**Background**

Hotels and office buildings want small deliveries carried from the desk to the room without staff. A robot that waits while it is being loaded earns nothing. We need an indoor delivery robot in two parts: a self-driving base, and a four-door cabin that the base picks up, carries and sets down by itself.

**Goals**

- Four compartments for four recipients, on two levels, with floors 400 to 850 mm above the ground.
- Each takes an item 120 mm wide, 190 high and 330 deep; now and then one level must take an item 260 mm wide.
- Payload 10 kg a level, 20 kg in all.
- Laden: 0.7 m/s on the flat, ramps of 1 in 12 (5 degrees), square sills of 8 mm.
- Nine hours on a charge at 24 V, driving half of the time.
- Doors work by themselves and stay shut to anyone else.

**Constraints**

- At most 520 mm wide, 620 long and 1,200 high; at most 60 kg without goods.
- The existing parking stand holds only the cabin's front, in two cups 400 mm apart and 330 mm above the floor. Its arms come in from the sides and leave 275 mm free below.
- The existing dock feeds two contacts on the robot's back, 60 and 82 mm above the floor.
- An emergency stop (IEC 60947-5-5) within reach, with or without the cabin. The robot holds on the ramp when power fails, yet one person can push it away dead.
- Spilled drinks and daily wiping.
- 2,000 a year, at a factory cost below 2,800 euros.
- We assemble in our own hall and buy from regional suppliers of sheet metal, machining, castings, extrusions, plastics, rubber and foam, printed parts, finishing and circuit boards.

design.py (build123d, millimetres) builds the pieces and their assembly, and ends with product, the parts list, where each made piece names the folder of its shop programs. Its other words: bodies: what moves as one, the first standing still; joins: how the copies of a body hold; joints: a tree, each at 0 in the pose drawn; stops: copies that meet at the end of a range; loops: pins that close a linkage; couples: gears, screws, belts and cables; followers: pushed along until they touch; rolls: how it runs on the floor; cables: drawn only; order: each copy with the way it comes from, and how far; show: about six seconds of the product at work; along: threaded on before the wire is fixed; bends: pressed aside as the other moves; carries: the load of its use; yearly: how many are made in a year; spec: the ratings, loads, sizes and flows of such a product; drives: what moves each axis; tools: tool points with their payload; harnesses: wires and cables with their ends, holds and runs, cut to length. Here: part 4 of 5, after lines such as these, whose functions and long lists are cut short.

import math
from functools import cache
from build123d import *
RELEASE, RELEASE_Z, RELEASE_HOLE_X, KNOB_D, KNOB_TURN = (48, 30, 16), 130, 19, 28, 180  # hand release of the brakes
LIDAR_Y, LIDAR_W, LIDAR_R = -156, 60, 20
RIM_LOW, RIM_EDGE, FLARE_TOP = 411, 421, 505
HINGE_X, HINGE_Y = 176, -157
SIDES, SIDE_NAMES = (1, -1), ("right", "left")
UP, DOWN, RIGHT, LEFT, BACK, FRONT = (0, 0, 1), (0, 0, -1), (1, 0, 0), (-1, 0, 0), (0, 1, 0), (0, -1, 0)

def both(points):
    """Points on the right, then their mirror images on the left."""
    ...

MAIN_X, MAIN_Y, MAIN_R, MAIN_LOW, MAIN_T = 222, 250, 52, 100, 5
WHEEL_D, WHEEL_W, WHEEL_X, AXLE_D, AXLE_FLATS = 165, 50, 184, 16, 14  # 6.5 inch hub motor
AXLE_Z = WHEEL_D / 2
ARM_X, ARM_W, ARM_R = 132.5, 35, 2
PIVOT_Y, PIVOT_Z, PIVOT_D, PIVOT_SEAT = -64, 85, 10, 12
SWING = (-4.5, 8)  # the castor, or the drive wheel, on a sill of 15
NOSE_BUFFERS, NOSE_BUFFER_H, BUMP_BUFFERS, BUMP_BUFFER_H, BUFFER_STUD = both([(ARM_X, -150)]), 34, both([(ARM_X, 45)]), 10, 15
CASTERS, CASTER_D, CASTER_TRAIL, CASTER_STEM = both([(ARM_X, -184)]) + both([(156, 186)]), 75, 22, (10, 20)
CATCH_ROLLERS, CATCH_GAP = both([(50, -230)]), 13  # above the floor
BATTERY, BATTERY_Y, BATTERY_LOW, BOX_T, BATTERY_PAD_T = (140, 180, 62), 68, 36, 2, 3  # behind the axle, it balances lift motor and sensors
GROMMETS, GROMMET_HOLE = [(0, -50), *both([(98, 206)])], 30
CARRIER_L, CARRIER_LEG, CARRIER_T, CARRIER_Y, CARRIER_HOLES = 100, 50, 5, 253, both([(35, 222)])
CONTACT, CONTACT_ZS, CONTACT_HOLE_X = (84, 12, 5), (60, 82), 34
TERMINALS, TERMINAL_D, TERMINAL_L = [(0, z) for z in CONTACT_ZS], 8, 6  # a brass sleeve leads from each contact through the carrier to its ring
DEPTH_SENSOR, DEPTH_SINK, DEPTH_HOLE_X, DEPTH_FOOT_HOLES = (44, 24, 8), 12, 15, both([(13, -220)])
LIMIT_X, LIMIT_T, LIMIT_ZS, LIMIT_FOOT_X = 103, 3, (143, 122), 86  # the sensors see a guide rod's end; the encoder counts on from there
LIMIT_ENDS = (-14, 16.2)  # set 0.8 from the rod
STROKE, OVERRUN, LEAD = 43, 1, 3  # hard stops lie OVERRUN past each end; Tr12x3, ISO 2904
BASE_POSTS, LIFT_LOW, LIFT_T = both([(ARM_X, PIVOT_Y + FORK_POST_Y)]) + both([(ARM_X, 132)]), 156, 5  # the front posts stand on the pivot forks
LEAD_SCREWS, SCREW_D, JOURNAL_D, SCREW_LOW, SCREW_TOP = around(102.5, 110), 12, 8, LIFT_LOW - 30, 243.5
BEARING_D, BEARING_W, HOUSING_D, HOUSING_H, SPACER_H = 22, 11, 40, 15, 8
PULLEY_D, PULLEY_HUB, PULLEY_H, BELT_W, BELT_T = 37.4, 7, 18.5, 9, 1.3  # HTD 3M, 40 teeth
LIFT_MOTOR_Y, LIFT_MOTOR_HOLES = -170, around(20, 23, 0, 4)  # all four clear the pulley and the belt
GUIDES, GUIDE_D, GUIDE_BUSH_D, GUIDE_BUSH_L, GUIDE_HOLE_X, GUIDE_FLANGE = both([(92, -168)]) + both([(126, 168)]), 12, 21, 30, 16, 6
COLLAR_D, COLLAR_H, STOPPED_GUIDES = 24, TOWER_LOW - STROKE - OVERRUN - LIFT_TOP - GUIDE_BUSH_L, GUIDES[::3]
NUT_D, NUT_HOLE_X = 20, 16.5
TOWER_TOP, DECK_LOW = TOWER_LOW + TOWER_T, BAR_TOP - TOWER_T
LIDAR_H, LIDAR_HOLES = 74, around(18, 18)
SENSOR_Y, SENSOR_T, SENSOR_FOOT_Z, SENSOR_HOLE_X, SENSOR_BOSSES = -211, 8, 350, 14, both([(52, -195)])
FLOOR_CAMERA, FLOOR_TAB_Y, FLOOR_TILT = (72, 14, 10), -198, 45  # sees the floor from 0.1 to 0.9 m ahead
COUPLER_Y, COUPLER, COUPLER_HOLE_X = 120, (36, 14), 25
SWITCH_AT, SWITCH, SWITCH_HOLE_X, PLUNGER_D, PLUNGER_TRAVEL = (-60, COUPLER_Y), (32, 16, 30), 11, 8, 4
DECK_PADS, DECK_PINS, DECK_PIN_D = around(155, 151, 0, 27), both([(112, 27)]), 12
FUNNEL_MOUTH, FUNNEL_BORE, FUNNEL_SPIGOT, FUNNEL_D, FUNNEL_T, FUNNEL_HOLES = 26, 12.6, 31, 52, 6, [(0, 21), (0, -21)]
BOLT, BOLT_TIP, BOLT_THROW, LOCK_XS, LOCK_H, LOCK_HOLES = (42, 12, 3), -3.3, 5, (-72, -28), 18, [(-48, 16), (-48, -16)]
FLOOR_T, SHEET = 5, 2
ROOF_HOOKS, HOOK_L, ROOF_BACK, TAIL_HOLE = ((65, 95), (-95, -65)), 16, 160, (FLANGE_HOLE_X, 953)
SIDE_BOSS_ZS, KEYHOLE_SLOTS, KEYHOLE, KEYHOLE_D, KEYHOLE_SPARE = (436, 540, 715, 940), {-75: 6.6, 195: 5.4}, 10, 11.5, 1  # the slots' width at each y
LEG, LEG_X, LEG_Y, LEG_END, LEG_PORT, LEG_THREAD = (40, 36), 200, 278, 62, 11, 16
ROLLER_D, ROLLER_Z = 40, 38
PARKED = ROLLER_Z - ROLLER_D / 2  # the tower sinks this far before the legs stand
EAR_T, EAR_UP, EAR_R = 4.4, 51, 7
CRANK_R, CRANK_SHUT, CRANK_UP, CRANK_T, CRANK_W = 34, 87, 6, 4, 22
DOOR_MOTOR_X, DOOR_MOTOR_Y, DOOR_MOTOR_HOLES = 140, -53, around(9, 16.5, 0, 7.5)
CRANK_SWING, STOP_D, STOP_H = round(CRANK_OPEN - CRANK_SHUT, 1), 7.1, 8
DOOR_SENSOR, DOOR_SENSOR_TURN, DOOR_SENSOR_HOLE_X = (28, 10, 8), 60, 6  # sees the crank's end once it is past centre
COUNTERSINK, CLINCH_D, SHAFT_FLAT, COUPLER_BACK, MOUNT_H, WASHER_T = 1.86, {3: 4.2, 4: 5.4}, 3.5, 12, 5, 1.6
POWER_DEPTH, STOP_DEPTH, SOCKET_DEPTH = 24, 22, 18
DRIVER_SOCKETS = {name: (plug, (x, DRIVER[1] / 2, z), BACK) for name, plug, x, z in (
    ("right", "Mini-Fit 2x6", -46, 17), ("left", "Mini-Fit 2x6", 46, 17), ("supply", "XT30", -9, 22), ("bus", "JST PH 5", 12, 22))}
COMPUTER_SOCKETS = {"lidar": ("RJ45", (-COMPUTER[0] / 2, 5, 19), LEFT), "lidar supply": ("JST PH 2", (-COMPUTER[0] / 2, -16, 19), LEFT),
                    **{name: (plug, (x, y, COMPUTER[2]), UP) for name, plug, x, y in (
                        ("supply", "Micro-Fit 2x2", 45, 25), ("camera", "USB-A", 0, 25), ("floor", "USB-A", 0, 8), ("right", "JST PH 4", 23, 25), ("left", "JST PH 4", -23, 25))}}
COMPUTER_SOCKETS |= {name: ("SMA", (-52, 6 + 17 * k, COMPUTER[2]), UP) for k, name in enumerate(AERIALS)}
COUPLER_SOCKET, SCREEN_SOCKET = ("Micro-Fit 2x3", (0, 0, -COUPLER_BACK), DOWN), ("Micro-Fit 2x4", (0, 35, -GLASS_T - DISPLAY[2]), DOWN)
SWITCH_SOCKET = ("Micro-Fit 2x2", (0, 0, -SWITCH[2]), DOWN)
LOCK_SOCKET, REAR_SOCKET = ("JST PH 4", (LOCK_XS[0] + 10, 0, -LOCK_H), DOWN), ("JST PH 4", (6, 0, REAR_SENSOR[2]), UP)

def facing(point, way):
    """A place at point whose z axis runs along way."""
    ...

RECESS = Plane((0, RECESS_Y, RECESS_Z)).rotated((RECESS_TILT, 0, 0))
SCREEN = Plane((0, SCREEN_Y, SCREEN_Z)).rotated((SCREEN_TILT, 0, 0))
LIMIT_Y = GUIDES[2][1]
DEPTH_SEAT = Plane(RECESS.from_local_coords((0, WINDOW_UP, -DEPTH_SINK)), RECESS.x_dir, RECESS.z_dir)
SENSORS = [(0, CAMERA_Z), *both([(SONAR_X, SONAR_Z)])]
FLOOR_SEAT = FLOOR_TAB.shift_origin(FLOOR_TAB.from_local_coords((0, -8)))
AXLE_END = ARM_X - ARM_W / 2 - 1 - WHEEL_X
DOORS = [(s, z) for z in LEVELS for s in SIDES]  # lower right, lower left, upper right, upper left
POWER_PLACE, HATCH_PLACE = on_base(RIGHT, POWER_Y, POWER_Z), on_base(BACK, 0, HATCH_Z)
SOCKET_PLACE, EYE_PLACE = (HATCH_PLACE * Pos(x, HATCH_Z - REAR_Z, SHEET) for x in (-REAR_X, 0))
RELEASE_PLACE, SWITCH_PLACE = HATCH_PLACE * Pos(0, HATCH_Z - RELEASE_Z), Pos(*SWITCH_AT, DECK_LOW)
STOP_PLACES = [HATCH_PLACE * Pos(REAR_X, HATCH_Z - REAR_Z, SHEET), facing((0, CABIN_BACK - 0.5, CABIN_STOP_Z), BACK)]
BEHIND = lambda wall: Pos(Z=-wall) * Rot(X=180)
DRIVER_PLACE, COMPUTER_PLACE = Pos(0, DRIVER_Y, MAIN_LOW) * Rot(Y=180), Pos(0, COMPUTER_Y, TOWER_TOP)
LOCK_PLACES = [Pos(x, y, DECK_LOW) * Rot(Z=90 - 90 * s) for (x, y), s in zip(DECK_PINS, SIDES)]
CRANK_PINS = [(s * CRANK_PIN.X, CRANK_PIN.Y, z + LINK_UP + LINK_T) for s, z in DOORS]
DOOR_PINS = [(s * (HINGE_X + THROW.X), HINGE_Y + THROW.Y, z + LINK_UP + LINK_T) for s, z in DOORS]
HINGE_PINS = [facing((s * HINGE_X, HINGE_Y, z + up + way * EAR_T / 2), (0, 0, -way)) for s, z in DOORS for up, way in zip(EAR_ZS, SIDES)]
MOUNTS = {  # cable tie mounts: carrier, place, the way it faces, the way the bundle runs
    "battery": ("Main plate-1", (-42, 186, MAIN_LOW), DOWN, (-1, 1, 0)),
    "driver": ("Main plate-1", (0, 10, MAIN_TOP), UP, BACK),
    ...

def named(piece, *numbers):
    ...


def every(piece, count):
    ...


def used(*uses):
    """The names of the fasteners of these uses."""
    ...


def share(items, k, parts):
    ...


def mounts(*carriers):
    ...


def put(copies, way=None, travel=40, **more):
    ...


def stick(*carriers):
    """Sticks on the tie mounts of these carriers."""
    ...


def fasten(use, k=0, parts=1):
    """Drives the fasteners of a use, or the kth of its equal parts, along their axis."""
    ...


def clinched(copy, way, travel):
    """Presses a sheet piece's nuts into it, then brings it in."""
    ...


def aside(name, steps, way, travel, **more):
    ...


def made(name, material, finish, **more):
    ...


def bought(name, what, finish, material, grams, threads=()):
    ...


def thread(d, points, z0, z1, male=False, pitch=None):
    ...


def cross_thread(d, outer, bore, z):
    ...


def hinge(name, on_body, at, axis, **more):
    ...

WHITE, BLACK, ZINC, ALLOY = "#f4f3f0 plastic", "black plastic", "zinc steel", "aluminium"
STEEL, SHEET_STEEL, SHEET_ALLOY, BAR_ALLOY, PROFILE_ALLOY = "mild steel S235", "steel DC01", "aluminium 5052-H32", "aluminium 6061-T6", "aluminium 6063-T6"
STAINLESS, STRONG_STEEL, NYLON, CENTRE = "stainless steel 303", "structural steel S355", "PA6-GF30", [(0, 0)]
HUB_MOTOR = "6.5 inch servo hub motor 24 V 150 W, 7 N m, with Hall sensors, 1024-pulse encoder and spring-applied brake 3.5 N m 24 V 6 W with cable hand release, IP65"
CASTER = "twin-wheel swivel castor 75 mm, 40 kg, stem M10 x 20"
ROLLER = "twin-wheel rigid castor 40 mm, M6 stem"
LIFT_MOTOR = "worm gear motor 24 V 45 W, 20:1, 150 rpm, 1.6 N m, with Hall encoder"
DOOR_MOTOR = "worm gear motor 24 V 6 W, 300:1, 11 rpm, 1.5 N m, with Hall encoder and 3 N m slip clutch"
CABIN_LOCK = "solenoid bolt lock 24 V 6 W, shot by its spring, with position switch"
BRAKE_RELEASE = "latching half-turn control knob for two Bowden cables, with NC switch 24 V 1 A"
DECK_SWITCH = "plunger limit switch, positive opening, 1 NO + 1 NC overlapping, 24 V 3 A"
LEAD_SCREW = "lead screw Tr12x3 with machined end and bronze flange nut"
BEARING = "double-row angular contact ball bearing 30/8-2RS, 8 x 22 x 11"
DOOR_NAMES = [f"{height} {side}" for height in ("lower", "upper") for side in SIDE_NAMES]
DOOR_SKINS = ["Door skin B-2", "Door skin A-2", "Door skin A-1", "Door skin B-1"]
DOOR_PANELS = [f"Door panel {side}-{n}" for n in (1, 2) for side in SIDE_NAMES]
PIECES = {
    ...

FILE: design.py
    **made("Rear leg", PROFILE_ALLOY, "white paint"), **made("Hinge block", PROFILE_ALLOY, ALLOY),
    **{k: v for name in ("Pivot pin", "Guide rod", "Hinge pin", "Link pin") for k, v in made(name, STAINLESS, "stainless steel").items()},
    **made("Locating pin", STAINLESS, "stainless steel"),
    **made("Contact carrier", "PVC", BLACK), **made("Charging contact", "brass C260", "nickel"),
    **made("Power board", "FR4", "green plastic"), **made("Door board", "FR4", "green plastic"), **made("Light board", "FR4", "white plastic"),
    **bought("Hub stator", HUB_MOTOR, "steel", "steel", 1600), **bought("Hub rotor", HUB_MOTOR, ALLOY, "aluminium", 1100),
    **bought("Tyre", HUB_MOTOR, "black rubber", "rubber", 420), **bought("Hub brake", HUB_MOTOR, "blackened steel", "steel", 450),
    **bought("Caster stem", CASTER, ZINC, "steel", 120, thread(CASTER_STEM[0], CENTRE, 0, CASTER_STEM[1], True)),
    **bought("Caster fork", CASTER, "dark grey plastic", "PA6", 100), **bought("Caster wheel", CASTER, "dark grey plastic", "PA6", 180),
    **bought("Roller stem", ROLLER, ZINC, "steel", 22, thread(6, CENTRE, 0, 12, True)), **bought("Roller", ROLLER, BLACK, "PA6", 34),
    **bought("Pivot bush", "polymer flanged bush 10 x 12 x 12", "dark grey plastic", "PA6", 1),
    **bought("Door bush", "polymer flanged bush 6 x 8 x 5", "dark grey plastic", "PA6", 0.3),
    **bought("Nose buffer", "conical rubber buffer 21 x 34 with M6 stud", "black rubber", "rubber", 15, thread(6, CENTRE, 0, BUFFER_STUD, True)),
    **bought("Bump buffer", "rubber buffer 20 x 10 with M6 stud", "black rubber", "rubber", 10, thread(6, CENTRE, 0, BUFFER_STUD, True)),
    **bought("Port plug", "silicone blanking plug for an 8 mm hole", WHITE, "silicone", 0.5),
    **bought("Grommet", "rubber grommet 25 for a 30 hole in a 5 mm plate", "black rubber", "rubber", 3),
    **bought("Tie mount", "self-adhesive cable tie mount 19 x 19", BLACK, "PA6", 1),
    **bought("Battery", "lithium-ion battery pack 24 V 20 Ah with protection board and thermistor", "#2b4f8f plastic", "ABS", 3200),
    **bought("Servo driver", "dual hub motor servo driver 24 V 2 x 9 A, CAN, with a separate 24 V input that feeds its two brake outputs", "black paint", "aluminium", 430),
    **bought("Computer", "fanless navigation computer 24 V 15 W with IMU, CAN, Wi-Fi, 4G and a 12 V 1 A sensor output", "dark grey paint", "aluminium", 520),
    **bought("Lidar", "2D lidar, class 1, 20 m, 12 V 3 W, Ethernet", BLACK, "PC", 220, thread(3, LIDAR_HOLES, 0, 6)),
    **bought("Camera", "USB camera module 5 V 1 W", BLACK, "ABS", 16, thread(3, both([(SENSOR_HOLE_X, 0)]), 0, 6)),
    **bought("Sonar", "ultrasonic ranging module 5 V 0.1 W", BLACK, "ABS", 14, thread(3, both([(SENSOR_HOLE_X, 0)]), 0, 6)),
    **bought("Depth sensor", "time-of-flight depth sensor 5 V 0.5 W, serial", BLACK, "ABS", 14, thread(3, both([(DEPTH_HOLE_X, 0)]), 0, 6)),
    **bought("Rear sensor", "time-of-flight depth camera 5 V 0.5 W, 100 x 100 pixels, serial, panel mounting", BLACK, "ABS", 16, thread(3, both([(DEPTH_HOLE_X, 0)]), 0, 6)),
    **bought("Floor camera", "USB stereo depth camera 5 V 2 W, field 85 x 50 degrees", BLACK, "ABS", 35, thread(3, both([(SENSOR_HOLE_X, 0)]), 0, 6)),
    **bought("Door sensor", "flat inductive proximity sensor, range 2 mm, NPN, 24 V 0.2 W", BLACK, "ABS", 6, thread(3, both([(DOOR_SENSOR_HOLE_X, 0)]), 0, 6)),
    **bought("Release unit", BRAKE_RELEASE, BLACK, "zinc", 90, thread(3, both([(RELEASE_HOLE_X, 0)]), 0, -6)), **bought("Release knob", BRAKE_RELEASE, "yellow plastic", "PA6", 12),
    **bought("Deck switch", DECK_SWITCH, BLACK, "PA6", 22, thread(3, both([(SWITCH_HOLE_X, 0)]), 0, -6)), **bought("Switch plunger", DECK_SWITCH, "steel", "steel", 8),
    **bought("Collar screw", "thread-forming collar screw for keyholes 3.5 x 9.5, neck 5 x 2.2", ZINC, "steel", 3.3, thread(3.5, CENTRE, 0, -9.5, True, -1.575)),
    **bought("Limit sensor", "inductive proximity sensor M8, range 2 mm, NPN, 24 V 0.2 W", "nickel", "brass", 12, thread(8, CENTRE, *LIMIT_ENDS, True, 1)),
    **bought("Power button", "latching push button 22 mm, 24 V 3 A, flat 40 mm bezel", "light grey plastic", "PC", 22, thread(22, CENTRE, 0, -12, True, 1)),
    **bought("Stop button", "emergency stop button 22 mm, latching, NC contact, 24 V 3 A", "red plastic", "PC", 28, thread(22, CENTRE, 0, -12, True, 1)),
    **bought("Button nut", "panel nut M22x1", "nickel", "brass", 7, thread(22, CENTRE, 0, 4, pitch=1)),
    **bought("Charging socket", "charging socket GX16, 3 poles, 30 V 7 A, with rubber flap", BLACK, "zinc", 18, thread(16, CENTRE, 0, -12, True, 1)),
    **bought("Socket nut", "panel nut M16x1", "nickel", "brass", 3, thread(16, CENTRE, 0, 3, pitch=1)),
    **bought("Bearing outer ring", BEARING, "steel", "steel", 14), **bought("Bearing inner ring", BEARING, "steel", "steel", 6),
    **bought("Spacer", "steel spacer sleeve 8.2 x 12 x 8", ZINC, "steel", 4),
    **bought("Terminal sleeve", "brass spacer sleeve 4.3 x 8 x 6", "nickel", "brass", 2),
    **bought("Stop collar", "set collar 12 x 24 x 11", ZINC, "steel", 28, cross_thread(4, COLLAR_D, GUIDE_D, COLLAR_H / 2)),
    **bought("Cabin lock", CABIN_LOCK, ZINC, "steel", 110), **bought("Cabin bolt", CABIN_LOCK, "steel", "steel", 14),
    **bought("Lead screw", LEAD_SCREW, "steel", "steel", 60, thread(8, CENTRE, SCREW_LOW, SCREW_LOW + 15, True)),
    **bought("Lead nut", LEAD_SCREW, "bronze", "bronze", 62, thread(4, both([(NUT_HOLE_X, 0)]), 0, -5)),
    **bought("Pulley", "timing pulley HTD 3M, 40 teeth, bore 8", ALLOY, "aluminium", 38, cross_thread(4, 20, JOURNAL_D, PULLEY_HUB / 2)),
    **bought("Belt", "timing belt HTD 1002-3M-9", "black rubber", "rubber", 24),
    **bought("Lift motor", LIFT_MOTOR, ZINC, "steel", 560, thread(4, LIFT_MOTOR_HOLES, 0, -8)), **bought("Lift motor shaft", LIFT_MOTOR, "steel", "steel", 30),
    **bought("Door motor", DOOR_MOTOR, ZINC, "steel", 165, thread(3, DOOR_MOTOR_HOLES, 0, -8)),
    **bought("Door motor shaft", DOOR_MOTOR, "steel", "steel", 10, thread(3, CENTRE, CRANK_UP + CRANK_T - 0.2, CRANK_UP + CRANK_T - 8.2)),
    **bought("Guide bush", "flanged linear plain bearing 12 x 21 x 30, polymer lined", ALLOY, "aluminium", 28),
    **bought("Deck socket", "blind-mate spring-contact socket, 6 poles, stroke 5, 30 V 5 A", BLACK, "PA6", 22, thread(3, both([(COUPLER_HOLE_X, 0)]), 0, -5)),
    **bought("Cabin plug", "blind-mate contact plug, 6 poles, 30 V 5 A", BLACK, "PA6", 20, thread(3, both([(COUPLER_HOLE_X, 0)]), 0, -5)),
    **bought("Screen", "10.1 inch touch panel computer 24 V 10 W with cover glass and audio amplifier", "#1e1f1e plastic", "glass", 620),
    **bought("Speaker", "boxed speaker 8 ohm 10 W", BLACK, "ABS", 70),
    **bought("Washer M3", "wide washer ISO 7093 M3", ZINC, "steel", 0.4), **bought("Washer M6", "wide washer ISO 7093 M6", ZINC, "steel", 2.8),
    **bought("Aerial", "self-adhesive wide-band aerial with coaxial lead", BLACK, "PET", 2),
    **{f"Screw {size}": {"bought": f"ISO7380 {size}"} for size in ("M3x6", "M3x8", "M3x10", "M4x6", "M4x8", "M4x10", "M4x12", "M6x12", "M6x16", "M6x20")},
    "Ledge screw": {"bought": "ISO10642 M3x8", "finish": ZINC},
    **{name: {"bought": what} for name, what in {
        "Cap screw M6x20": "ISO4762 M6x20", "Set screw": "ISO4026 M4x6", "Tapping screw": "TAPPING 3.5x9.5",
        "Lock nut M6": "ISO7040 M6", "Lock nut M8": "ISO7040 M8", "Sensor nut": "ISO4035 M8x1", "Standoff": "STANDOFF M3x10", "Lock nut M10": "ISO7040 M10",
        "Clinch nut M3": "CLINCH M3", "Clinch nut M4": "CLINCH M4", "Insert": "INSERT M3x3", "Long tapping screw": "TAPPING 3.5x13",
        "Pivot clip": "DIN6799 8", "Hinge clip": "DIN6799 5", "Link clip": "DIN6799 4", "Foot ring": "ORING 9x3",
        "Washer M8": "ISO7089 M8", "Washer M10": "ISO7089 M10", "Crank stop": "STANDOFF M4x8", "Guide pad": "FOOT 16x4", "Deck pad": "FOOT 25x4"}.items()},
}

CABIN_CARRIERS = ("Cabin floor-1", "Back rail-2", "Liner-1", "Side frame right-1", "Side frame left-1")
BODIES = {
    "chassis": ["Main plate-1"],
    "tower": ["Tower plate-1", "Lidar-1", "Computer-1", "Step cover-1", "Sensor bar-1", "Sensor bracket-1", "Camera-1", "Deck-1", "Deck socket-1", "Deck switch-1", *every("Aerial", 3),
              *[c for piece in ("Lead nut", "Guide rod", "Stop collar", "Deck post", "Cover post", "Deck pad") for c in every(piece, 4)],
              *[c for piece in ("Guide pad", "Sonar", "Deck funnel", "Cabin lock") for c in every(piece, 2)], *mounts("Tower plate-1", "Computer-1", "Sensor bar-1"),
              *used("guide rods", "tower posts", "lidar", "computer", "lead nuts", "cover washers", "tower covers", "sensors", "sensor bracket", "deck socket", "deck",
                    "stop collars", "stop washers", "lift stops", "rod washers", "floor camera", "funnels", "cabin locks", "deck switch"), "Floor camera-1"],
    "cabin": ["Cabin floor-1", "Cabin plug-1", "Side frame right-1", "Side frame left-1", "Bulkhead-1", "Door board-1", "Roof plate-1", "Screen housing-1",
              "Screen-1", "Rim-1", "Side shell right-1", "Side shell left-1", "Top cap-1", "Back cover-1", "Stop button-2", "Button nut-3", "Port plug-1",
              *[c for piece in ("Rear leg", "Roller stem", "Front foot", "Foot ring", "Drive tray", "Liner", "Divider", "Door seal", "Back rail", "Speaker")
                for c in every(piece, 2)], *every("Locating pin", 2), *every("Door motor", 4), *every("Door sensor", 4), *mounts(*CABIN_CARRIERS),
              *[c for piece in ("Hinge block", "Hinge pin", "Hinge clip") for c in every(piece, 8)],
              *used("cabin plug", "legs and feet", "side frames", "crank stops", "door motors", "trays", "hinge blocks", "rim", "roof nuts", "roof tails",
                    "frame nuts", "tray nuts", "door sensors", "cabin pins", "bulkhead", "fairings", "lower rail nuts", "upper rail nuts", "speaker nuts", "screen housing",
                    "side shells", "cap", "door standoffs", "rails", "liners", "door board", "speakers", "back cover")],
    "lift motor": ["Lift motor shaft-1", "Pulley-5", "Set screw-5"],
    "brake release": ["Release knob-1"],
    "deck switch": ["Switch plunger-1"],
}
CLINCHED = {  # self-clinching parts; their flush heads and serrations are left out
    "Main plate-1": used("power standoffs"), "Gutter-1": used("gutter nuts"), "Roof plate-1": used("roof nuts"), "Depth bracket-1": used("depth nuts"),
    **{f"Shell stay-{k + 1}": used("stay foot nuts")[k::4] + used("stay top nuts")[k::4] for k in range(4)},
    **{f"Side frame {side}-1": share(used("frame nuts"), k, 2) for k, side in enumerate(SIDE_NAMES)},
    "Back rail-1": used("door standoffs", "lower rail nuts"), "Back rail-2": used("upper rail nuts", "speaker nuts"),
    **{f"Drive tray-{k + 1}": share(used("tray nuts"), k, 2) + share(used("crank stops"), k, 2) for k in range(2)},
    **{f"Panel stay-{k + 1}": share(used("panel nuts"), k, 2) for k in range(2)},
}
# Pads, seals, aerials and tie mounts are self-adhesive, the screen is taped, and the knurled inserts are melted in: glue and press
JOINS = [["Port plug-1", "Screen housing-1", "press"], ["Light diffuser-1", "Front panel-1", "glue"], ["Sensor window-1", "Base shell-1", "glue"],
         ["Screen-1", "Screen housing-1", "glue"], ["Battery pad-1", "Main plate-1", "glue"],
         *[[c, "Main plate-1", "snap"] for c in every("Grommet", len(GROMMETS))], *[[c, "Deck-1", "glue"] for c in every("Deck pad", 4)],
         *[[c, sheet, "press"] for sheet, copies in CLINCHED.items() for c in copies], *[[c, "Base shell-1", "press"] for c in used("hatch inserts")],
         *[[c, "Sensor bar-1", "glue"] for c in every("Aerial", 3)],
         *[[f"Tie mount-{k}", copy, "glue"] for k, (copy, *_) in enumerate(MOUNTS.values(), 1)]]
UNBOLTED = {f"{side} bolt": BOLT_THROW for side in SIDE_NAMES}
JOINTS = [
    {"name": "lift", "type": "slide", "on": "chassis", "moves": "tower", "at": [*GUIDES[0], LIFT_LOW], "axis": UP, "range": [-STROKE - OVERRUN, OVERRUN]},
    # Below PARKED the cabin stays on its rear legs and on a parking stand under its front feet; the stand and the dock are left out
    {"name": "cabin", "type": "slide", "on": "tower", "moves": "cabin", "at": [*DECK_PINS[1], RIM_LOW], "axis": UP, "range": [0, STROKE - PARKED], "lifts_off": True,
     "after": UNBOLTED},
    hinge("lift motor", "chassis", (0, LIFT_MOTOR_Y, LIFT_LOW), UP),
    hinge("brake release", "chassis", RELEASE_PLACE.position, RELEASE_PLACE.z_axis.direction, range=[0, KNOB_TURN], holds_by=["Release knob-1", "Release unit-1"]),
    {"name": "deck switch", "type": "slide", "on": "tower", "moves": "deck switch", "at": [*SWITCH_AT, DECK_LOW], "axis": UP, "range": [0, PLUNGER_TRAVEL]},
]
COUPLES = [{"follows": "lift screw 1", "drive": "lift", "ratio": -360 / LEAD, "between": ["Lead screw-1", "Lead nut-1"], "unit": True},
           {"follows": "lift motor", "drive": "lift screw 1", "between": ["Pulley-5", "Pulley-1"], "belt": "Belt-1"},
           *[{"follows": f"lift screw {n}", "drive": "lift motor", "between": [f"Pulley-{n}", "Pulley-5"], "belt": "Belt-1"} for n in (2, 3, 4)]]
# Lift: 1.6 N m on a lead of 3 at an efficiency of 0.28 gives 940 N; 150 rpm gives 7.5 mm/s.
DRIVES = [{"joint": "lift", "by": ["Lift motor-1", "Lift motor shaft-1"], "rated": 900, "peak": 1400, "speed": 7.5}]
STOPS = [{"joint": "lift", "at": -STROKE - OVERRUN, "between": ["Stop collar-1", "Guide bush-1"]},
         {"joint": "lift", "at": OVERRUN, "between": [used("stop washers")[0], "Lift plate-1"]}]
LOOPS = []

for k, (s, side) in enumerate(zip(SIDES, SIDE_NAMES)):
    n, arm, wheel, roller, bolt = k + 1, f"{side} arm", f"{side} wheel", f"{side} roller", f"{side} bolt"
    bushes = named("Pivot bush", 2 * k + 1, 2 * k + 2)
    BODIES[arm] = [f"Swing arm-{n}", f"Hub stator-{n}", f"Hub brake-{n}", f"Axle clamp-{n}", f"Caster stem-{n}", *bushes, *share(used("axle clamps"), k, 2)]
    BODIES[wheel], BODIES[roller], BODIES[bolt] = [f"Hub rotor-{n}", f"Tyre-{n}"], [f"Roller-{n}"], [f"Cabin bolt-{n}"]
    JOINS += [*[[c, f"Swing arm-{n}", "press"] for c in bushes], [f"Guide pad-{n}", "Sensor bar-1", "glue"],
              [f"Door seal-{n}", f"Liner-{n}", "glue"], [f"Divider-{n}", f"Liner-{n}", "rests"]]
    JOINTS += [hinge(arm, "chassis", (s * ARM_X, PIVOT_Y, PIVOT_Z), RIGHT, range=list(SWING)), hinge(wheel, arm, (s * WHEEL_X, 0, AXLE_Z), RIGHT),
               hinge(roller, "cabin", (s * (LEG_X + LEG_PORT), LEG_Y, ROLLER_Z), RIGHT),
               {"name": bolt, "type": "slide", "on": "tower", "moves": bolt, "at": [*DECK_PINS[k], DECK_LOW - FUNNEL_T], "axis": [-s, 0, 0], "range": [0, BOLT_THROW]}]
    STOPS += [{"joint": arm, "at": at, "between": [f"Swing arm-{n}", f"{buffer}-{n}"]} for at, buffer in zip(SWING, ("Nose buffer", "Bump buffer"))]
    DRIVES += [{"joint": wheel, "by": [f"Hub stator-{n}", f"Hub rotor-{n}"], "rated": 7, "peak": 10, "speed": 600, "brake": True},  # 0.86 m/s
               {"joint": bolt, "by": [f"Cabin lock-{n}", f"Cabin bolt-{n}"], "rated": 5, "peak": 8, "speed": 100}]

for n, ((x, y), carrier) in enumerate(zip(CASTERS, ("right arm", "left arm", "chassis", "chassis")), 1):
    BODIES[f"caster {n}"], BODIES[f"caster wheel {n}"] = [f"Caster fork-{n}"], [f"Caster wheel-{n}"]
    JOINTS += [hinge(f"caster {n}", carrier, (x, y, MAIN_LOW - 14), UP), hinge(f"caster wheel {n}", f"caster {n}", (x, y + CASTER_TRAIL, CASTER_D / 2), RIGHT)]

for n, (x, y) in enumerate(CATCH_ROLLERS, 1):
    BODIES[f"catch roller {n}"] = [f"Roller-{n + 2}"]
    JOINTS += [hinge(f"catch roller {n}", "chassis", (x, y, CATCH_GAP + ROLLER_D / 2), RIGHT)]

for n, (x, y) in enumerate(LEAD_SCREWS, 1):
    BODIES[f"lift screw {n}"] = [f"{piece}-{n}" for piece in ("Lead screw", "Pulley", "Set screw", "Bearing inner ring", "Lock nut M8")] + named("Spacer", n, n + 4)
    JOINTS += [hinge(f"lift screw {n}", "chassis", (x, y, LIFT_LOW - BEARING_W / 2), UP)]

for k, ((s, z), name) in enumerate(zip(DOORS, DOOR_NAMES)):
    n, door, crank, link = k + 1, f"{name} door", f"{name} crank", f"{name} link"
    bushes = [used(use)[k] for use in ("lower bushes", "upper bushes")]
    BODIES[door] = [DOOR_PANELS[k], DOOR_SKINS[k], *bushes, *share(used("door panels"), k, 4)]
    BODIES[crank] = [f"Door motor shaft-{n}", f"Door crank-{n}", used("crank washers")[k], used("cranks")[k]]
    BODIES[link] = [f"Door link-{n}", *named("Link pin", n, n + 4), *named("Link clip", n, n + 4)]
    JOINS += [[c, DOOR_PANELS[k], "press"] for c in bushes]
    STOPS += [{"joint": crank, "at": at, "between": [f"Door crank-{n}", stop]} for at, stop in zip((0, CRANK_SWING), share(used("crank stops"), k, 4))]
    JOINTS += [hinge(door, "cabin", (s * HINGE_X, HINGE_Y, z + EAR_UP), (0, 0, s)),
               hinge(crank, "cabin", (s * DOOR_MOTOR_X, DOOR_MOTOR_Y, z), (0, 0, s), range=[0, CRANK_SWING]), hinge(link, crank, CRANK_PINS[k], (0, 0, s))]
    LOOPS += [{"between": [link, door], "at": DOOR_PINS[k], "axis": UP}]
    DRIVES += [{"joint": crank, "by": [f"Door motor-{n}", f"Door motor shaft-{n}"], "rated": 1.5, "peak": 1.6, "speed": 66}]


def caster_step(n):
    return put([f"Caster stem-{n}", f"Caster fork-{n}", f"Caster wheel-{n}"], DOWN)


def wheel_steps(k):
    n, inboard = k + 1, (-SIDES[k], 0, 0)
    return [*aside(f"{SIDE_NAMES[k]} drive", [
        put(f"Swing arm-{n}"), put(f"Pivot bush-{2 * k + 1}", RIGHT), put(f"Pivot bush-{2 * k + 2}", LEFT),
        put([f"Hub stator-{n}", f"Hub brake-{n}", f"Hub rotor-{n}", f"Tyre-{n}"], UP), put(f"Axle clamp-{n}", UP), fasten("axle clamps", k, 2),
        caster_step(n)], DOWN, 150), put(f"Pivot pin-{n}", inboard, 55), put(f"Pivot clip-{n}", FRONT, 15)]


def panel_steps(unit, nut, place):
    return [put(unit, place.z_axis.direction), put(nut, -place.z_axis.direction, 30)]


def tray_steps(k):
    pair = (2 * k + 1, 2 * k + 2)
    return aside(f"tray {k + 1}", [
        put(f"Drive tray-{k + 1}"), put(share(used("crank stops"), k, 2), DOWN), *[fasten("tray nuts", n - 1, 4) for n in pair],
        put(named("Door sensor", *pair), UP), fasten("door sensors", k, 2),
        *[put([f"Door motor-{n}", f"Door motor shaft-{n}"], DOWN) for n in pair], fasten("door motors", k, 2),
        *[step for n in pair for step in aside(f"crank {n}", [put(f"Door crank-{n}"), put(f"Door link-{n}", UP), *link_pin_steps(n)], UP, 40)],
        fasten("crank washers", k, 2), fasten("cranks", k, 2)], LEFT, 60)


def link_pin_steps(n):
    return [put(f"Link pin-{n}", UP, 20), put(f"Link clip-{n}", LEFT if n % 2 else RIGHT, 12)]


def side_steps(k):
    """Hangs a side in its frame's keyholes and screws it to the leg."""
    name = f"{SIDE_NAMES[k]} side"
    return [{"group": name, "steps": [put(f"Side shell {SIDE_NAMES[k]}-1"), fasten("side shells", k, 2)]},
            put("@" + name, path=[(0, 0, KEYHOLE), (80 * SIDES[k], 0, 0)]), fasten("fairings", k, 2)]


def door_steps(k):
    n = k + 1
    return aside(f"door {n}", [
        put(DOOR_PANELS[k]), fasten("lower bushes", k, 4), fasten("upper bushes", k, 4), put(DOOR_SKINS[k], FRONT), fasten("door panels", k, 4)], FRONT, 150)


def hinge_steps(n):
    place = HINGE_PINS[n - 1]
    sideways_out = [(0, 18, 0), (math.copysign(50, place.position.X), 0, 0)]
    return [put(f"Hinge pin-{n}", path=[list(place.z_axis.direction * -35), *sideways_out]), put(f"Hinge clip-{n}", path=sideways_out)]


BASE_STEPS = [
    put("Main plate-1"), put(used("power standoffs"), DOWN),
    put(every("Grommet", len(GROMMETS)), UP), *stick("Main plate-1"),
    put(every("Pivot fork", 2), DOWN), fasten("forks"), put(every("Bump buffer", 2), DOWN), fasten("bump buffers"),
    put(every("Base post", 4), UP), fasten("front posts"), fasten("rear posts"), *[step for stay in every("Shell stay", 4) for step in clinched(stay, UP, 40)], fasten("stays"),
    *wheel_steps(0), *wheel_steps(1), caster_step(3), caster_step(4), fasten("caster washers"), fasten("casters"),
    put("Servo driver-1", DOWN), fasten("driver"), put(every("Catch post", 2), DOWN), fasten("catch posts"),
    *[put([f"Roller stem-{n}", f"Roller-{n}"], DOWN) for n in (3, 4)], put("Power board-1", UP), fasten("power board"), put("Battery pad-1", DOWN),
    *aside("battery", [put("Battery box-1"), put("Battery-1", UP, 80)], DOWN, 80), fasten("battery box"),
    *aside("contacts", [put("Contact carrier-1"), put(every("Charging contact", 2), BACK), fasten("contacts"), fasten("terminal sleeves"), fasten("terminals")], DOWN, 40),
    fasten("carrier"),
    put("Limit bracket-1", UP), fasten("limit bracket"), put(every("Limit sensor", 2), LEFT, 25), put(every("Sensor nut", 2), RIGHT, 20),
    *clinched("Gutter-1", UP, 160), fasten("gutter"),
    *aside("shell", [put("Base shell-1"), *panel_steps("Power button-1", "Button nut-1", POWER_PLACE), fasten("hatch inserts")], UP, 240), fasten("shell"),
    {"group": "depth sensor", "steps": [put("Depth bracket-1"), fasten("depth nuts"), put("Depth sensor-1", DEPTH_SEAT.z_dir), fasten("depth sensor")]},
    put("@depth sensor", path=[(0, 50, 0), (0, 0, 160)]), fasten("depth bracket"), put("Sensor window-1", RECESS.z_dir),
    *aside("front panel", [put("Front panel-1"), put("Light diffuser-1", FRONT), put("Light board-1", BACK), fasten("light board"),
                           *[step for stay in every("Panel stay", 2) for step in clinched(stay, BACK, 40)], fasten("panel stays")], FRONT, 60), fasten("front panel"),
    *aside("lift", [
        put("Lift plate-1"), *stick("Lift plate-1"), put(every("Nose buffer", 2), DOWN), fasten("nose buffers"),
        *[step for n in range(1, 5) for step in aside(f"bearing {n}", [put(f"Bearing housing-{n}"), put([f"Bearing outer ring-{n}", f"Bearing inner ring-{n}"], UP)], DOWN, 30)],
        fasten("housings"), put(["Lift motor-1", "Lift motor shaft-1"], DOWN), put(every("Guide bush", 4), UP), fasten("guide bushes"),
        put(every("Spacer", 4), UP), put(every("Pulley", 5), UP), put(every("Lead screw", 4), UP, 70), put(named("Spacer", 5, 6, 7, 8), DOWN),
        # The endless belt is worked over the flanges with the motor slid inward, and the nuts are screwed down to one height
        fasten("lead screws"), fasten("pulleys"), put("Belt-1", in_place="wound"), fasten("lift motor"), put(every("Lead nut", 4), UP),
        put(every("Guide rod", 4), UP, 60), put(every("Stop collar", 4), UP), fasten("stop collars"), fasten("stop washers"), fasten("lift stops")], UP, 150), fasten("lift plate"),
    *aside("tower", [
        put("Tower plate-1"), put(every("Deck post", 4) + every("Cover post", 4), UP), fasten("tower posts"),
        *stick("Tower plate-1"), put("Lidar-1", UP), fasten("lidar"), put("Computer-1", UP), fasten("computer"), *stick("Computer-1")], UP, 120),
    fasten("rod washers"), fasten("guide rods"), fasten("lead nuts"),
    put("Step cover-1", UP, 180), put("Sensor bar-1", UP, 100), fasten("cover washers"), fasten("tower covers"), put(every("Aerial", 3), UP, 90),
    put("Guide pad-1", RIGHT), put("Guide pad-2", LEFT), *stick("Sensor bar-1"),
    {"group": "sensors", "steps": [put("Sensor bracket-1"), put(["Camera-1", *every("Sonar", 2)], FRONT), fasten("sensors"),
                                   put("Floor camera-1", FLOOR_SEAT.z_dir), fasten("floor camera")]},
    put("@sensors", path=[[0, 25, 0], [0, 0, 90]]), fasten("sensor bracket"),
    *aside("deck", [put("Deck-1"), put("Deck socket-1", DOWN), fasten("deck socket"), put(every("Deck funnel", 2), DOWN), fasten("funnels"),
                    put(["Deck switch-1", "Switch plunger-1"], DOWN), fasten("deck switch"),
                    *[put([f"Cabin lock-{n}", f"Cabin bolt-{n}"], DOWN) for n in (1, 2)], fasten("cabin locks"), put(every("Deck pad", 4), UP)], UP, 40), fasten("deck"),
    *aside("hatch", [put("Service hatch-1"), *panel_steps("Stop button-1", "Button nut-2", STOP_PLACES[0]),
                     *panel_steps("Charging socket-1", "Socket nut-1", SOCKET_PLACE), put(["Release unit-1", "Release knob-1"], -RELEASE_PLACE.z_axis.direction), fasten("release"),
                     put("Rear sensor-1", -EYE_PLACE.z_axis.direction), fasten("rear sensor")], BACK, 45), fasten("hatch"),
]
CABIN_STEPS = [
    put("Cabin floor-1"), put("Cabin plug-1", UP), fasten("cabin plug"), put(every("Locating pin", 2), DOWN), fasten("cabin pins"), *stick("Cabin floor-1"),
    put(every("Rear leg", 2) + every("Front foot", 2), DOWN), fasten("legs and feet"), put(every("Foot ring", 2), DOWN, 15),
    *[put([f"Roller stem-{n}", f"Roller-{n}"], DOWN) for n in (1, 2)],
    *clinched("Side frame right-1", UP, 40), fasten("side frames", 0, 2), *tray_steps(0), *tray_steps(1), fasten("trays", 0, 2),
    *clinched("Side frame left-1", LEFT, 40), fasten("side frames", 1, 2), fasten("trays", 1, 2),
    *stick("Side frame right-1", "Side frame left-1"),
    *aside("bulkhead", [put("Bulkhead-1"), put(every("Hinge block", 8), FRONT), fasten("hinge blocks")], FRONT, 60), fasten("bulkhead"),
    put("Rim-1", path=[[0, 0, 12], [0, -130, 0]]), fasten("rim"),
    *[step for k in range(4) for step in door_steps(k)], *[step for n in range(1, 9) for step in hinge_steps(n)],
    *[step for n in range(5, 9) for step in link_pin_steps(n)], *side_steps(0), *side_steps(1),
    *[step for n in (1, 2) for step in aside(f"liner {n}", [put(f"Liner-{n}"), put(f"Divider-{n}", FRONT, 400), put(f"Door seal-{n}", FRONT)], BACK, 480)],
    *aside("lower rail", [put("Back rail-1"), put(CLINCHED["Back rail-1"], FRONT)], BACK, 90), *clinched("Back rail-2", BACK, 90), fasten("rails"), fasten("liners"),
    put("Door board-1", BACK), fasten("door board"), put(every("Speaker", 2), BACK), fasten("speakers"),
    *stick("Back rail-2", "Liner-1"),
    {"group": "roof", "steps": [put("Roof plate-1"), fasten("roof nuts"), put("Screen housing-1", UP), fasten("screen housing"), put("Top cap-1", UP, 120), fasten("cap")]},
    put("@roof", path=[(0, HOOK_L - 3, 0), (0, 0, 90)]), fasten("roof tails"), put("Screen-1", SCREEN.z_dir), put("Port plug-1", RIGHT),
    *aside("back cover", [put("Back cover-1"), *panel_steps("Stop button-2", "Button nut-3", STOP_PLACES[1])], BACK, 80), fasten("back cover"),
]


# ================================================================ wiring
def motor_nets(name):
    return [f"{name}_M1", f"{name}_M2", "+3V3", "GND", f"{name}_A", f"{name}_B"]


CABIN_NETS = ["+24V_CABIN", "GND", "CANH", "CANL", "CABIN_STOP", "CABIN_RUN"]
BOLT_NETS = [["+24V_AUX", f"BOLT{n}", f"LOCKED{n}", "GND"] for n in (1, 2)]

POWER_SOCKETS = {"J1": ["GND", "BATTERY"], "J2": ["BUTTON", "ON"], "J3": ["GND", "+24V_DRIVE"], "J4": ["CANH", "CANL", "GND", "BRAKE", "GND"], "J5": motor_nets("LIFT"),
                 "J6": [*CABIN_NETS[:4], "STOP", "CABIN_RUN", "+24V_UP", "GND", "STOP", "BRIDGE"], "J7": ["LOOP", "STOP"], "J8": ["DOCK", "GND"], "J9": ["CHARGER", "GND", "PILOT"],
                 "J10": ["+24V_AUX", "RAISED", "GND"], "J11": ["+24V_AUX", "LOWERED", "GND"], "J12": ["+24V_AUX", "LIGHT"], "J13": ["+5V", "GND", "TX", "RX"],
                 "J14": ["CLEAR", "BRAKED"], "J15": ["+5V", "GND", "REAR_TX", "REAR_RX"], "J16": [*BOLT_NETS[0], *BOLT_NETS[1]], "J17": ["PACK_HEAT", "GND"]}
DOOR_SOCKETS = {**{f"J{n}": [*motor_nets(f"DOOR{n}"), "+24V_SCREEN", f"DOOR{n}_SHUT", "GND"] for n in range(1, 5)},
                "J5": CABIN_NETS, "J6": ["+24V_SCREEN", "GND", "CANH", "CANL"], "J7": CABIN_NETS[4:]}

# Supply rails, from the 24 V 20 Ah battery through a 15 A fuse and the main relay K1, which the power button switches:
#   +24V_DRIVE  13 A   through the 30 A stop relays K2 and K3 in series: wheel driver (J3, "Driver") and the lift's bridge
#   +24V_UP     2 A    computer (J6, "Tower"), which feeds the lidar with 12 V, and the cameras and sonars with 5 V
#   +24V_CABIN  3 A    door board, door sensors and screen (J6, "Tower", "Cabin feed", "Screen"); K4 leaves the deck socket dead while the cabin is off
#   +24V_AUX    2 A    limit sensors (J10, J11), light strip (J12), cabin bolts (J16); then +5V for the depth sensors (J13, J15) and +3V3 for logic and encoders
#   LOOP        2 A    through the base's stop button (J7) to the deck switch. Pressed by the cabin, that leads it through the cabin's button (door board J7), which also
#                      feeds the door bridges; free, through K4. Then through the brake release's switch (J14) and the charger's relay K7; as RUN it holds K2, K3 and K5
#   BRAKE       2 A    through K5: lifts both hub brakes (J4, "Driver", "Hub motor")
# Hub motors 2 x 6.3 A, 9 A at peak, with Hall sensors and encoders: wheel driver, on CAN (J4). Lift motor 1.9 A and its encoder: J5.
# Door motors 4 x 0.25 A, their encoders and shut sensors: door board J1 to J4. Lidar, cameras, sonars and aerials: computer. Speakers: the screen's amplifier.
# Dock contacts (J8) and charging socket (J9) bring 29.4 V at 3 A to the battery through a diode each, a current sensor, the charge relay K6 and a 5 A fuse.
# The controller reads both inlets, the current and the pack's thermistor (J17). The charger's plug links its third pole to ground, and K7 then keeps the drives off.
# A stop or any loss of power sets both brakes: 2 x 3.5 N m, where the laden robot needs 2 x 2.6 on a 5 degree ramp.
# Half a turn of the knob on the hatch pulls both brakes off by cable, with no power; it latches there, and its switch keeps the drives off.
# Each bridge limits its motor's current by a shunt, which the controller reads to find a stop or a hand in the way.
COLOURS = {"GND": "black", "CANH": "yellow", "CANL": "green", "STOP": "orange", "CABIN_STOP": "orange", "CABIN_RUN": "violet", "BRAKE": "pink"}
SPARE_COLOURS = ("brown", "blue", "white", "grey", "yellow", "green", "orange", "violet")
HUB_NETS = ["U", "V", "W", "+5V_HALL", "GND", "HALL_U", "HALL_V", "HALL_W", "A", "B", "BRAKE", "GND"]


def wires(start, end, nets, size, amps, first=1, last=1):
    """A wire for each net, pin to pin from the pins first and last onward."""
    colour = lambda k, net: COLOURS.get(net, "red" if net[0] == "+" or net in ("BATTERY", "DOCK", "CHARGER") else SPARE_COLOURS[k % len(SPARE_COLOURS)])
    return [[net, f"{start}.{first + k}", f"{end}.{last + k}", f"{size} {colour(first + k - 1, net)}", amps] for k, net in enumerate(nets)]


def power(ref, **more):
    return {"board": "Power board-1", "ref": ref, **more}


def cabin(ref):
    return {"board": "Door board-1", "ref": ref}


def plugged(copy, place, socket):
    plug, point, way = socket
    mouth = place * facing(point, way)
    return {"on": copy, "by": plug, "at": list(mouth.position), "out": list(mouth.z_axis.direction), "row": list(mouth.x_axis.direction)}


def lead(copy, at, out, by="lead", **more):
    return {"on": copy, "by": by, "at": list(at), "out": list(out), **more}


def end_lead(copy, place, size):
    return lead(copy, (place * Pos(size[0] / 2, 0, size[2] / 2)).position, place.x_axis.direction)


def terminals(copy, place, depth, by):
    return lead(copy, (place * Pos(Z=-depth)).position, -place.z_axis.direction, by, row=list(place.x_axis.direction), pitch=7)


def tie(name, bundle):
    _, point, way, along = MOUNTS[name]
    return {"tie": f"Tie mount-{list(MOUNTS).index(name) + 1}", "at": list(Vector(point) + Vector(way) * (MOUNT_H + bundle / 2)), "along": list(along)}


def breakout(at, along):
    return {"at": list(at), "along": list(along)}


def run(*via, **more):
    return {"via": [list(step) if isinstance(step, tuple) else step for step in via], **more}


def harness(name, after, ends, runs, holds=None, **conductors):
    return {"name": name, "after": after, "ends": ends, "holds": holds or {}, "runs": runs, **conductors}


CHASSIS_WIRED, SHELL_WIRED, CABIN_WIRED = "Sensor nut-2", used("shell")[0], mounts("Liner-1")[0]
HARNESSES = [
    harness("Battery", CHASSIS_WIRED, {"board": power("J1"), "heat": power("J17", keyed="label"), "pack": lead("Battery-1", (-25, BATTERY_Y + BATTERY[1] / 2, 88), BACK)},
            [run("pack", 36, "a", 98, (-73, 202, 84), (-94, 204, 102), "y"), run("y", 95, (-82, 206, 166), "board"), run("y", 70, (-82, 190, 146), "heat")],
            {"a": tie("battery", 7.6), "y": breakout((-96, 204, 128), UP)},
            wires=wires("board", "pack", POWER_SOCKETS["J1"], "AWG14 silicone", 14) + wires("heat", "pack", POWER_SOCKETS["J17"], "AWG26 silicone", 0.001, 1, 3)),
    harness("Driver", CHASSIS_WIRED, {"board": power("J3"), "signals": power("J4"),
                                      **{name: plugged("Servo driver-1", DRIVER_PLACE, DRIVER_SOCKETS[name]) for name in ("supply", "bus")}},
            [run("board", 80, (2, 85, 150), "x"), run("signals", 70, (-10, 85, 136), "x"),
             run("x", 43, "a", 80, (0, -32, 117), "y", cover="braid"), run("y", 53, "supply"), run("y", 65, "bus")],
            {"x": breakout((0, 50, 122), (0, -1, -0.4)), "a": tie("driver", 6.5), "y": breakout((0, -56, 94), (0, -0.6, -0.8))},
            wires=wires("board", "supply", POWER_SOCKETS["J3"], "AWG16 silicone", 12.5) + wires("signals", "bus", POWER_SOCKETS["J4"][:3], "AWG26", 0.05)
            + wires("signals", "bus", POWER_SOCKETS["J4"][3:], "AWG24", 0.5, 4, 4)),
    *[harness(f"Hub motor {side}", CHASSIS_WIRED, {"motor": lead(f"Hub stator-{n}", (s * (WHEEL_X + AXLE_END), 0, AXLE_Z), (-s, 0, 0)),
                                                  "driver": plugged("Servo driver-1", DRIVER_PLACE, DRIVER_SOCKETS[side])},
              [run("motor", 110, (s * 90, -6, 84), (s * 80, -32, 86), "a", 46, "driver", cover="braid")], {"a": tie(f"{side} motor", 7)},
              wires=wires("motor", "driver", HUB_NETS[:3], "AWG18 silicone", 6.3) + wires("motor", "driver", HUB_NETS[3:10], "AWG28 silicone", 0.05, 4, 4)
              + wires("motor", "driver", HUB_NETS[10:], "AWG26 silicone", 0.25, 11, 11))
      for n, (s, side) in enumerate(zip(SIDES, SIDE_NAMES), 1)],
    harness("Dock", CHASSIS_WIRED, {"board": power("J8", keyed="label"), **{pole: lead(screw, (0, CARRIER_Y - TERMINAL_L, z), RIGHT, "ring M4", row=list(FRONT))
                                                                           for pole, screw, z in zip(("minus", "plus"), used("terminals"), CONTACT_ZS)}},
            [run("board", 200, (20, 205, 148), (78, 200, 138), (93, 204, 102), (86, 212, 82), "y"), run("y", 60, "plus"), run("y", 65, "minus")],
            {"y": breakout((62, 224, 76), (-1, 0.5, 0))},
            wires=wires("board", "plus", ["DOCK"], "AWG18 silicone", 3) + wires("board", "minus", ["GND"], "AWG18 silicone", 3, 2)),
    *[harness(f"Limit sensor {n}", CHASSIS_WIRED, {"board": power(ref, keyed="label"), "sensor": lead(f"Limit sensor-{n}", (LIMIT_X + LIMIT_ENDS[0], LIMIT_Y, z), LEFT)},
              [run("sensor", length, (62, LIMIT_Y - 4, z / 2 + 74), "board")], wires=wires("board", "sensor", POWER_SOCKETS[ref], "AWG26", 0.01))
      for n, (ref, z, length) in enumerate(zip(("J10", "J11"), LIMIT_ZS, (70, 65)), 1)],
    harness("Power button", SHELL_WIRED, {"board": power("J2"), "button": terminals("Power button-1", POWER_PLACE, POWER_DEPTH, "spade 2.8")},
            [run("button", 85, (165, -82, 126), "c", 90, (84, -62, 111), "a", 85, "b", 75, (54, 85, 132), "board")],
            {"c": tie("button side", 2.4), "a": tie("button front", 2.4), "b": tie("button back", 2.4)}, wires=wires("board", "button", POWER_SOCKETS["J2"], "AWG24", 0.04)),
    harness("Base stop", SHELL_WIRED, {"board": power("J7"), "button": terminals("Stop button-1", STOP_PLACES[0], STOP_DEPTH, "spade 2.8")},
            [run("button", 135, (62, 202, 166), (36, 204, 168), (40, 222, 148), "board")], wires=wires("board", "button", POWER_SOCKETS["J7"], "AWG22", 1.2)),
    harness("Charger", SHELL_WIRED, {"board": power("J9", keyed="label"), "socket": terminals("Charging socket-1", SOCKET_PLACE, SOCKET_DEPTH, "solder")},
            [run("socket", 145, (-62, 216, 166), (-25, 210, 170), (-2, 224, 156), "board")],
            wires=wires("board", "socket", POWER_SOCKETS["J9"][:2], "AWG18 silicone", 3) + wires("board", "socket", ["PILOT"], "AWG22 silicone", 0.01, 3, 3)),
    harness("Brake release", SHELL_WIRED, {"board": power("J14"), "switch": terminals("Release unit-1", RELEASE_PLACE * Pos(-16, -6), RELEASE[2], "solder")},
            [run("switch", 105, (-15, 216, 137), (0, 204, 139), (15, 215, 139), "board")], wires=wires("board", "switch", POWER_SOCKETS["J14"], "AWG24", 0.1)),
    harness("Rear sensor", SHELL_WIRED, {"board": power("J15"), "sensor": plugged("Rear sensor-1", EYE_PLACE * BEHIND(SHEET), REAR_SOCKET)},
            [run("sensor", 120, (18, 224, 174), (32, 218, 170), "board")], wires=wires("board", "sensor", POWER_SOCKETS["J15"], "AWG26", 0.1)),
    harness("Front", used("depth bracket")[0], {"dimmer": power("J12"), "serial": power("J13"), "light": {"board": "Light board-1", "ref": "J1"},
                                                "depth": lead("Depth sensor-1", DEPTH_SEAT.from_local_coords((-DEPTH_SENSOR[0] / 2, 0, DEPTH_SENSOR[2] / 2)), LEFT)},
            [run("light", 90, (-120, -212, 140), "x"), run("depth", 150, (-55, -220, 195), (-70, -218, 135), "x"), run("x", 34, "a", 97, "b", 102, "c", 45, "y"),
             run("y", 55, (-68, 102, 136), "dimmer"), run("y", 75, (-72, 110, 142), "serial")],
            {"x": breakout((-74, -192, 115), BACK), "a": tie("light front", 3), "b": tie("light middle", 3), "c": tie("light back", 3),
             "y": breakout((-66, 75, 124), (0, 0.9, 0.4))},
            wires=wires("dimmer", "light", POWER_SOCKETS["J12"], "AWG26", 0.11) + wires("serial", "depth", POWER_SOCKETS["J13"], "AWG26", 0.1)),
    harness("Lift motor", used("lift plate")[0], {"board": power("J5"), "motor": lead("Lift motor-1", (0, LIFT_MOTOR_Y + 110, LIFT_LOW - 19), BACK)},
            [run("motor", 31, "a", 98, (14, 5, 132), "b", 85, (24, 88, 140), "board", cover="braid")], {"a": tie("lift motor", 4.1), "b": tie("lift motor back", 4.1)},
            wires=wires("board", "motor", POWER_SOCKETS["J5"][:2], "AWG22", 1.9)
            + wires("board", "motor", POWER_SOCKETS["J5"][2:], "AWG26", 0.02, 3, 3)),
    harness("Tower", used("lead nuts")[0], {"board": power("J6"), "bolts": power("J16"), "computer": plugged("Computer-1", COMPUTER_PLACE, COMPUTER_SOCKETS["supply"]),
                                            "deck": plugged("Deck socket-1", Pos(0, COUPLER_Y, DECK_LOW), COUPLER_SOCKET), "switch": plugged("Deck switch-1", SWITCH_PLACE, SWITCH_SOCKET),
                                            **{side: plugged(f"Cabin lock-{k + 1}", LOCK_PLACES[k], LOCK_SOCKET) | {"keyed": "label"} for k, side in enumerate(SIDE_NAMES)}},
            [run("board", 40, "x"), run("bolts", 55, "x"), run("x", 70, "a", 275, (-62, -8, 176), (-10, -2, 180), (28, 45, 192), (40, 68, 230), "b", 28.2, "y", cover="braid"),
             run("y", 65, (43, 52, 318), "computer"), run("y", 95, (44, 96, 328), "z", cover="braid"),
             run("z", 110, (-14, 146, 346), "deck"), run("z", 135, (-50, 144, 340), "switch"),
             run("y", 160, (80, 75, 340), (85, 40, 350), "right"), run("y", 180, (10, 80, 350), (-45, 60, 358), "left")],
            {"x": breakout((-52, 88, 160), (-0.5, -0.6, 0.6)), "a": tie("loop start", 7.5), "b": tie("loop end", 7.5), "y": breakout((40, 68, 298), UP),
             "z": breakout((22, 136, 338), (-0.8, 0.6, 0))},
            wires=wires("board", "deck", CABIN_NETS[:2], "AWG20 silicone", 0.6) + wires("board", "deck", ["CABIN_RUN"], "AWG22 silicone", 1.2, 6, 6)
            + wires("board", "switch", ["STOP"], "AWG22 silicone", 1.2, 5, 3) + wires("switch", "deck", ["CABIN_STOP"], "AWG22 silicone", 1.2, 4, 5)
            + wires("board", "switch", POWER_SOCKETS["J6"][8:], "AWG26 silicone", 0.1, 9)
            + wires("board", "computer", POWER_SOCKETS["J6"][6:8], "AWG20 silicone", 1, 7) + wires("board", "computer", CABIN_NETS[2:4], "AWG26 silicone", 0.05, 3, 3)
            + wires("computer", "deck", CABIN_NETS[2:4], "AWG26 silicone", 0.05, 3, 3)
            + [wire for k, side in enumerate(SIDE_NAMES) for wire in wires("bolts", side, BOLT_NETS[k], "AWG26 silicone", 0.25, 4 * k + 1)]),
    harness("Lidar", used("computer")[0], {"lidar": lead("Lidar-1", (0, LIDAR_Y + LIDAR_W / 2, TOWER_TOP + 12), BACK),
                                           **{end: plugged("Computer-1", COMPUTER_PLACE, COMPUTER_SOCKETS[name]) for end, name in (("data", "lidar"), ("supply", "lidar supply"))}},
            [run("lidar", 98, (-20, -88, 260), "a", 40, "y"), run("y", 100, (-122, -8, 266), "data"), run("y", 70, (-98, -14, 268), "supply")],
            {"a": tie("lidar", 5), "y": breakout((-98, -46, 262), (-1, 1, 0))},
            wires=wires("lidar", "supply", ["+12V", "GND"], "AWG26", 0.25), cables=[{"kind": "Cat6", "d": 3.8, "from": "lidar", "to": "data"}]),
    harness("Sensors", used("sensor bracket")[0],
            {**{name: lead(copy, (x, SENSOR_Y, z), BACK) for name, copy, (x, z) in zip(("camera", "right", "left"), ("Camera-1", "Sonar-1", "Sonar-2"), SENSORS)},
             "floor": lead("Floor camera-1", FLOOR_SEAT.from_local_coords((FLOOR_CAMERA[0] / 2 - 6, 0)), -FLOOR_SEAT.z_dir),
             **{f"{name} plug": plugged("Computer-1", COMPUTER_PLACE, COMPUTER_SOCKETS[name]) | {"keyed": "label"} for name in ("camera", "floor", "right", "left")}},
            [run("camera", 110, "x"), run("floor", 90, "x"), run("right", 135, "x"), run("left", 135, "x"), run("x", 30.2, "a", 45.3, "y"),
             run("y", 120, (-8, 10, 352), "camera plug"), run("y", 85, "floor plug"), run("y", 115, "right plug"), run("y", 115, "left plug")],
            {"x": breakout((0, -120, 340), BACK), "a": tie("sensors", 7), "y": breakout((0, -45, 340), BACK)},
            wires=[wire for side in SIDE_NAMES for wire in wires(side, f"{side} plug", ["+5V_SONAR", "GND", f"PING_{side.upper()}", f"ECHO_{side.upper()}"], "AWG26", 0.02)],
            cables=[{"kind": "USB cable", "d": 3.5, "from": name, "to": f"{name} plug", "amps": amps} for name, amps in (("camera", 0.2), ("floor", 0.4))]),
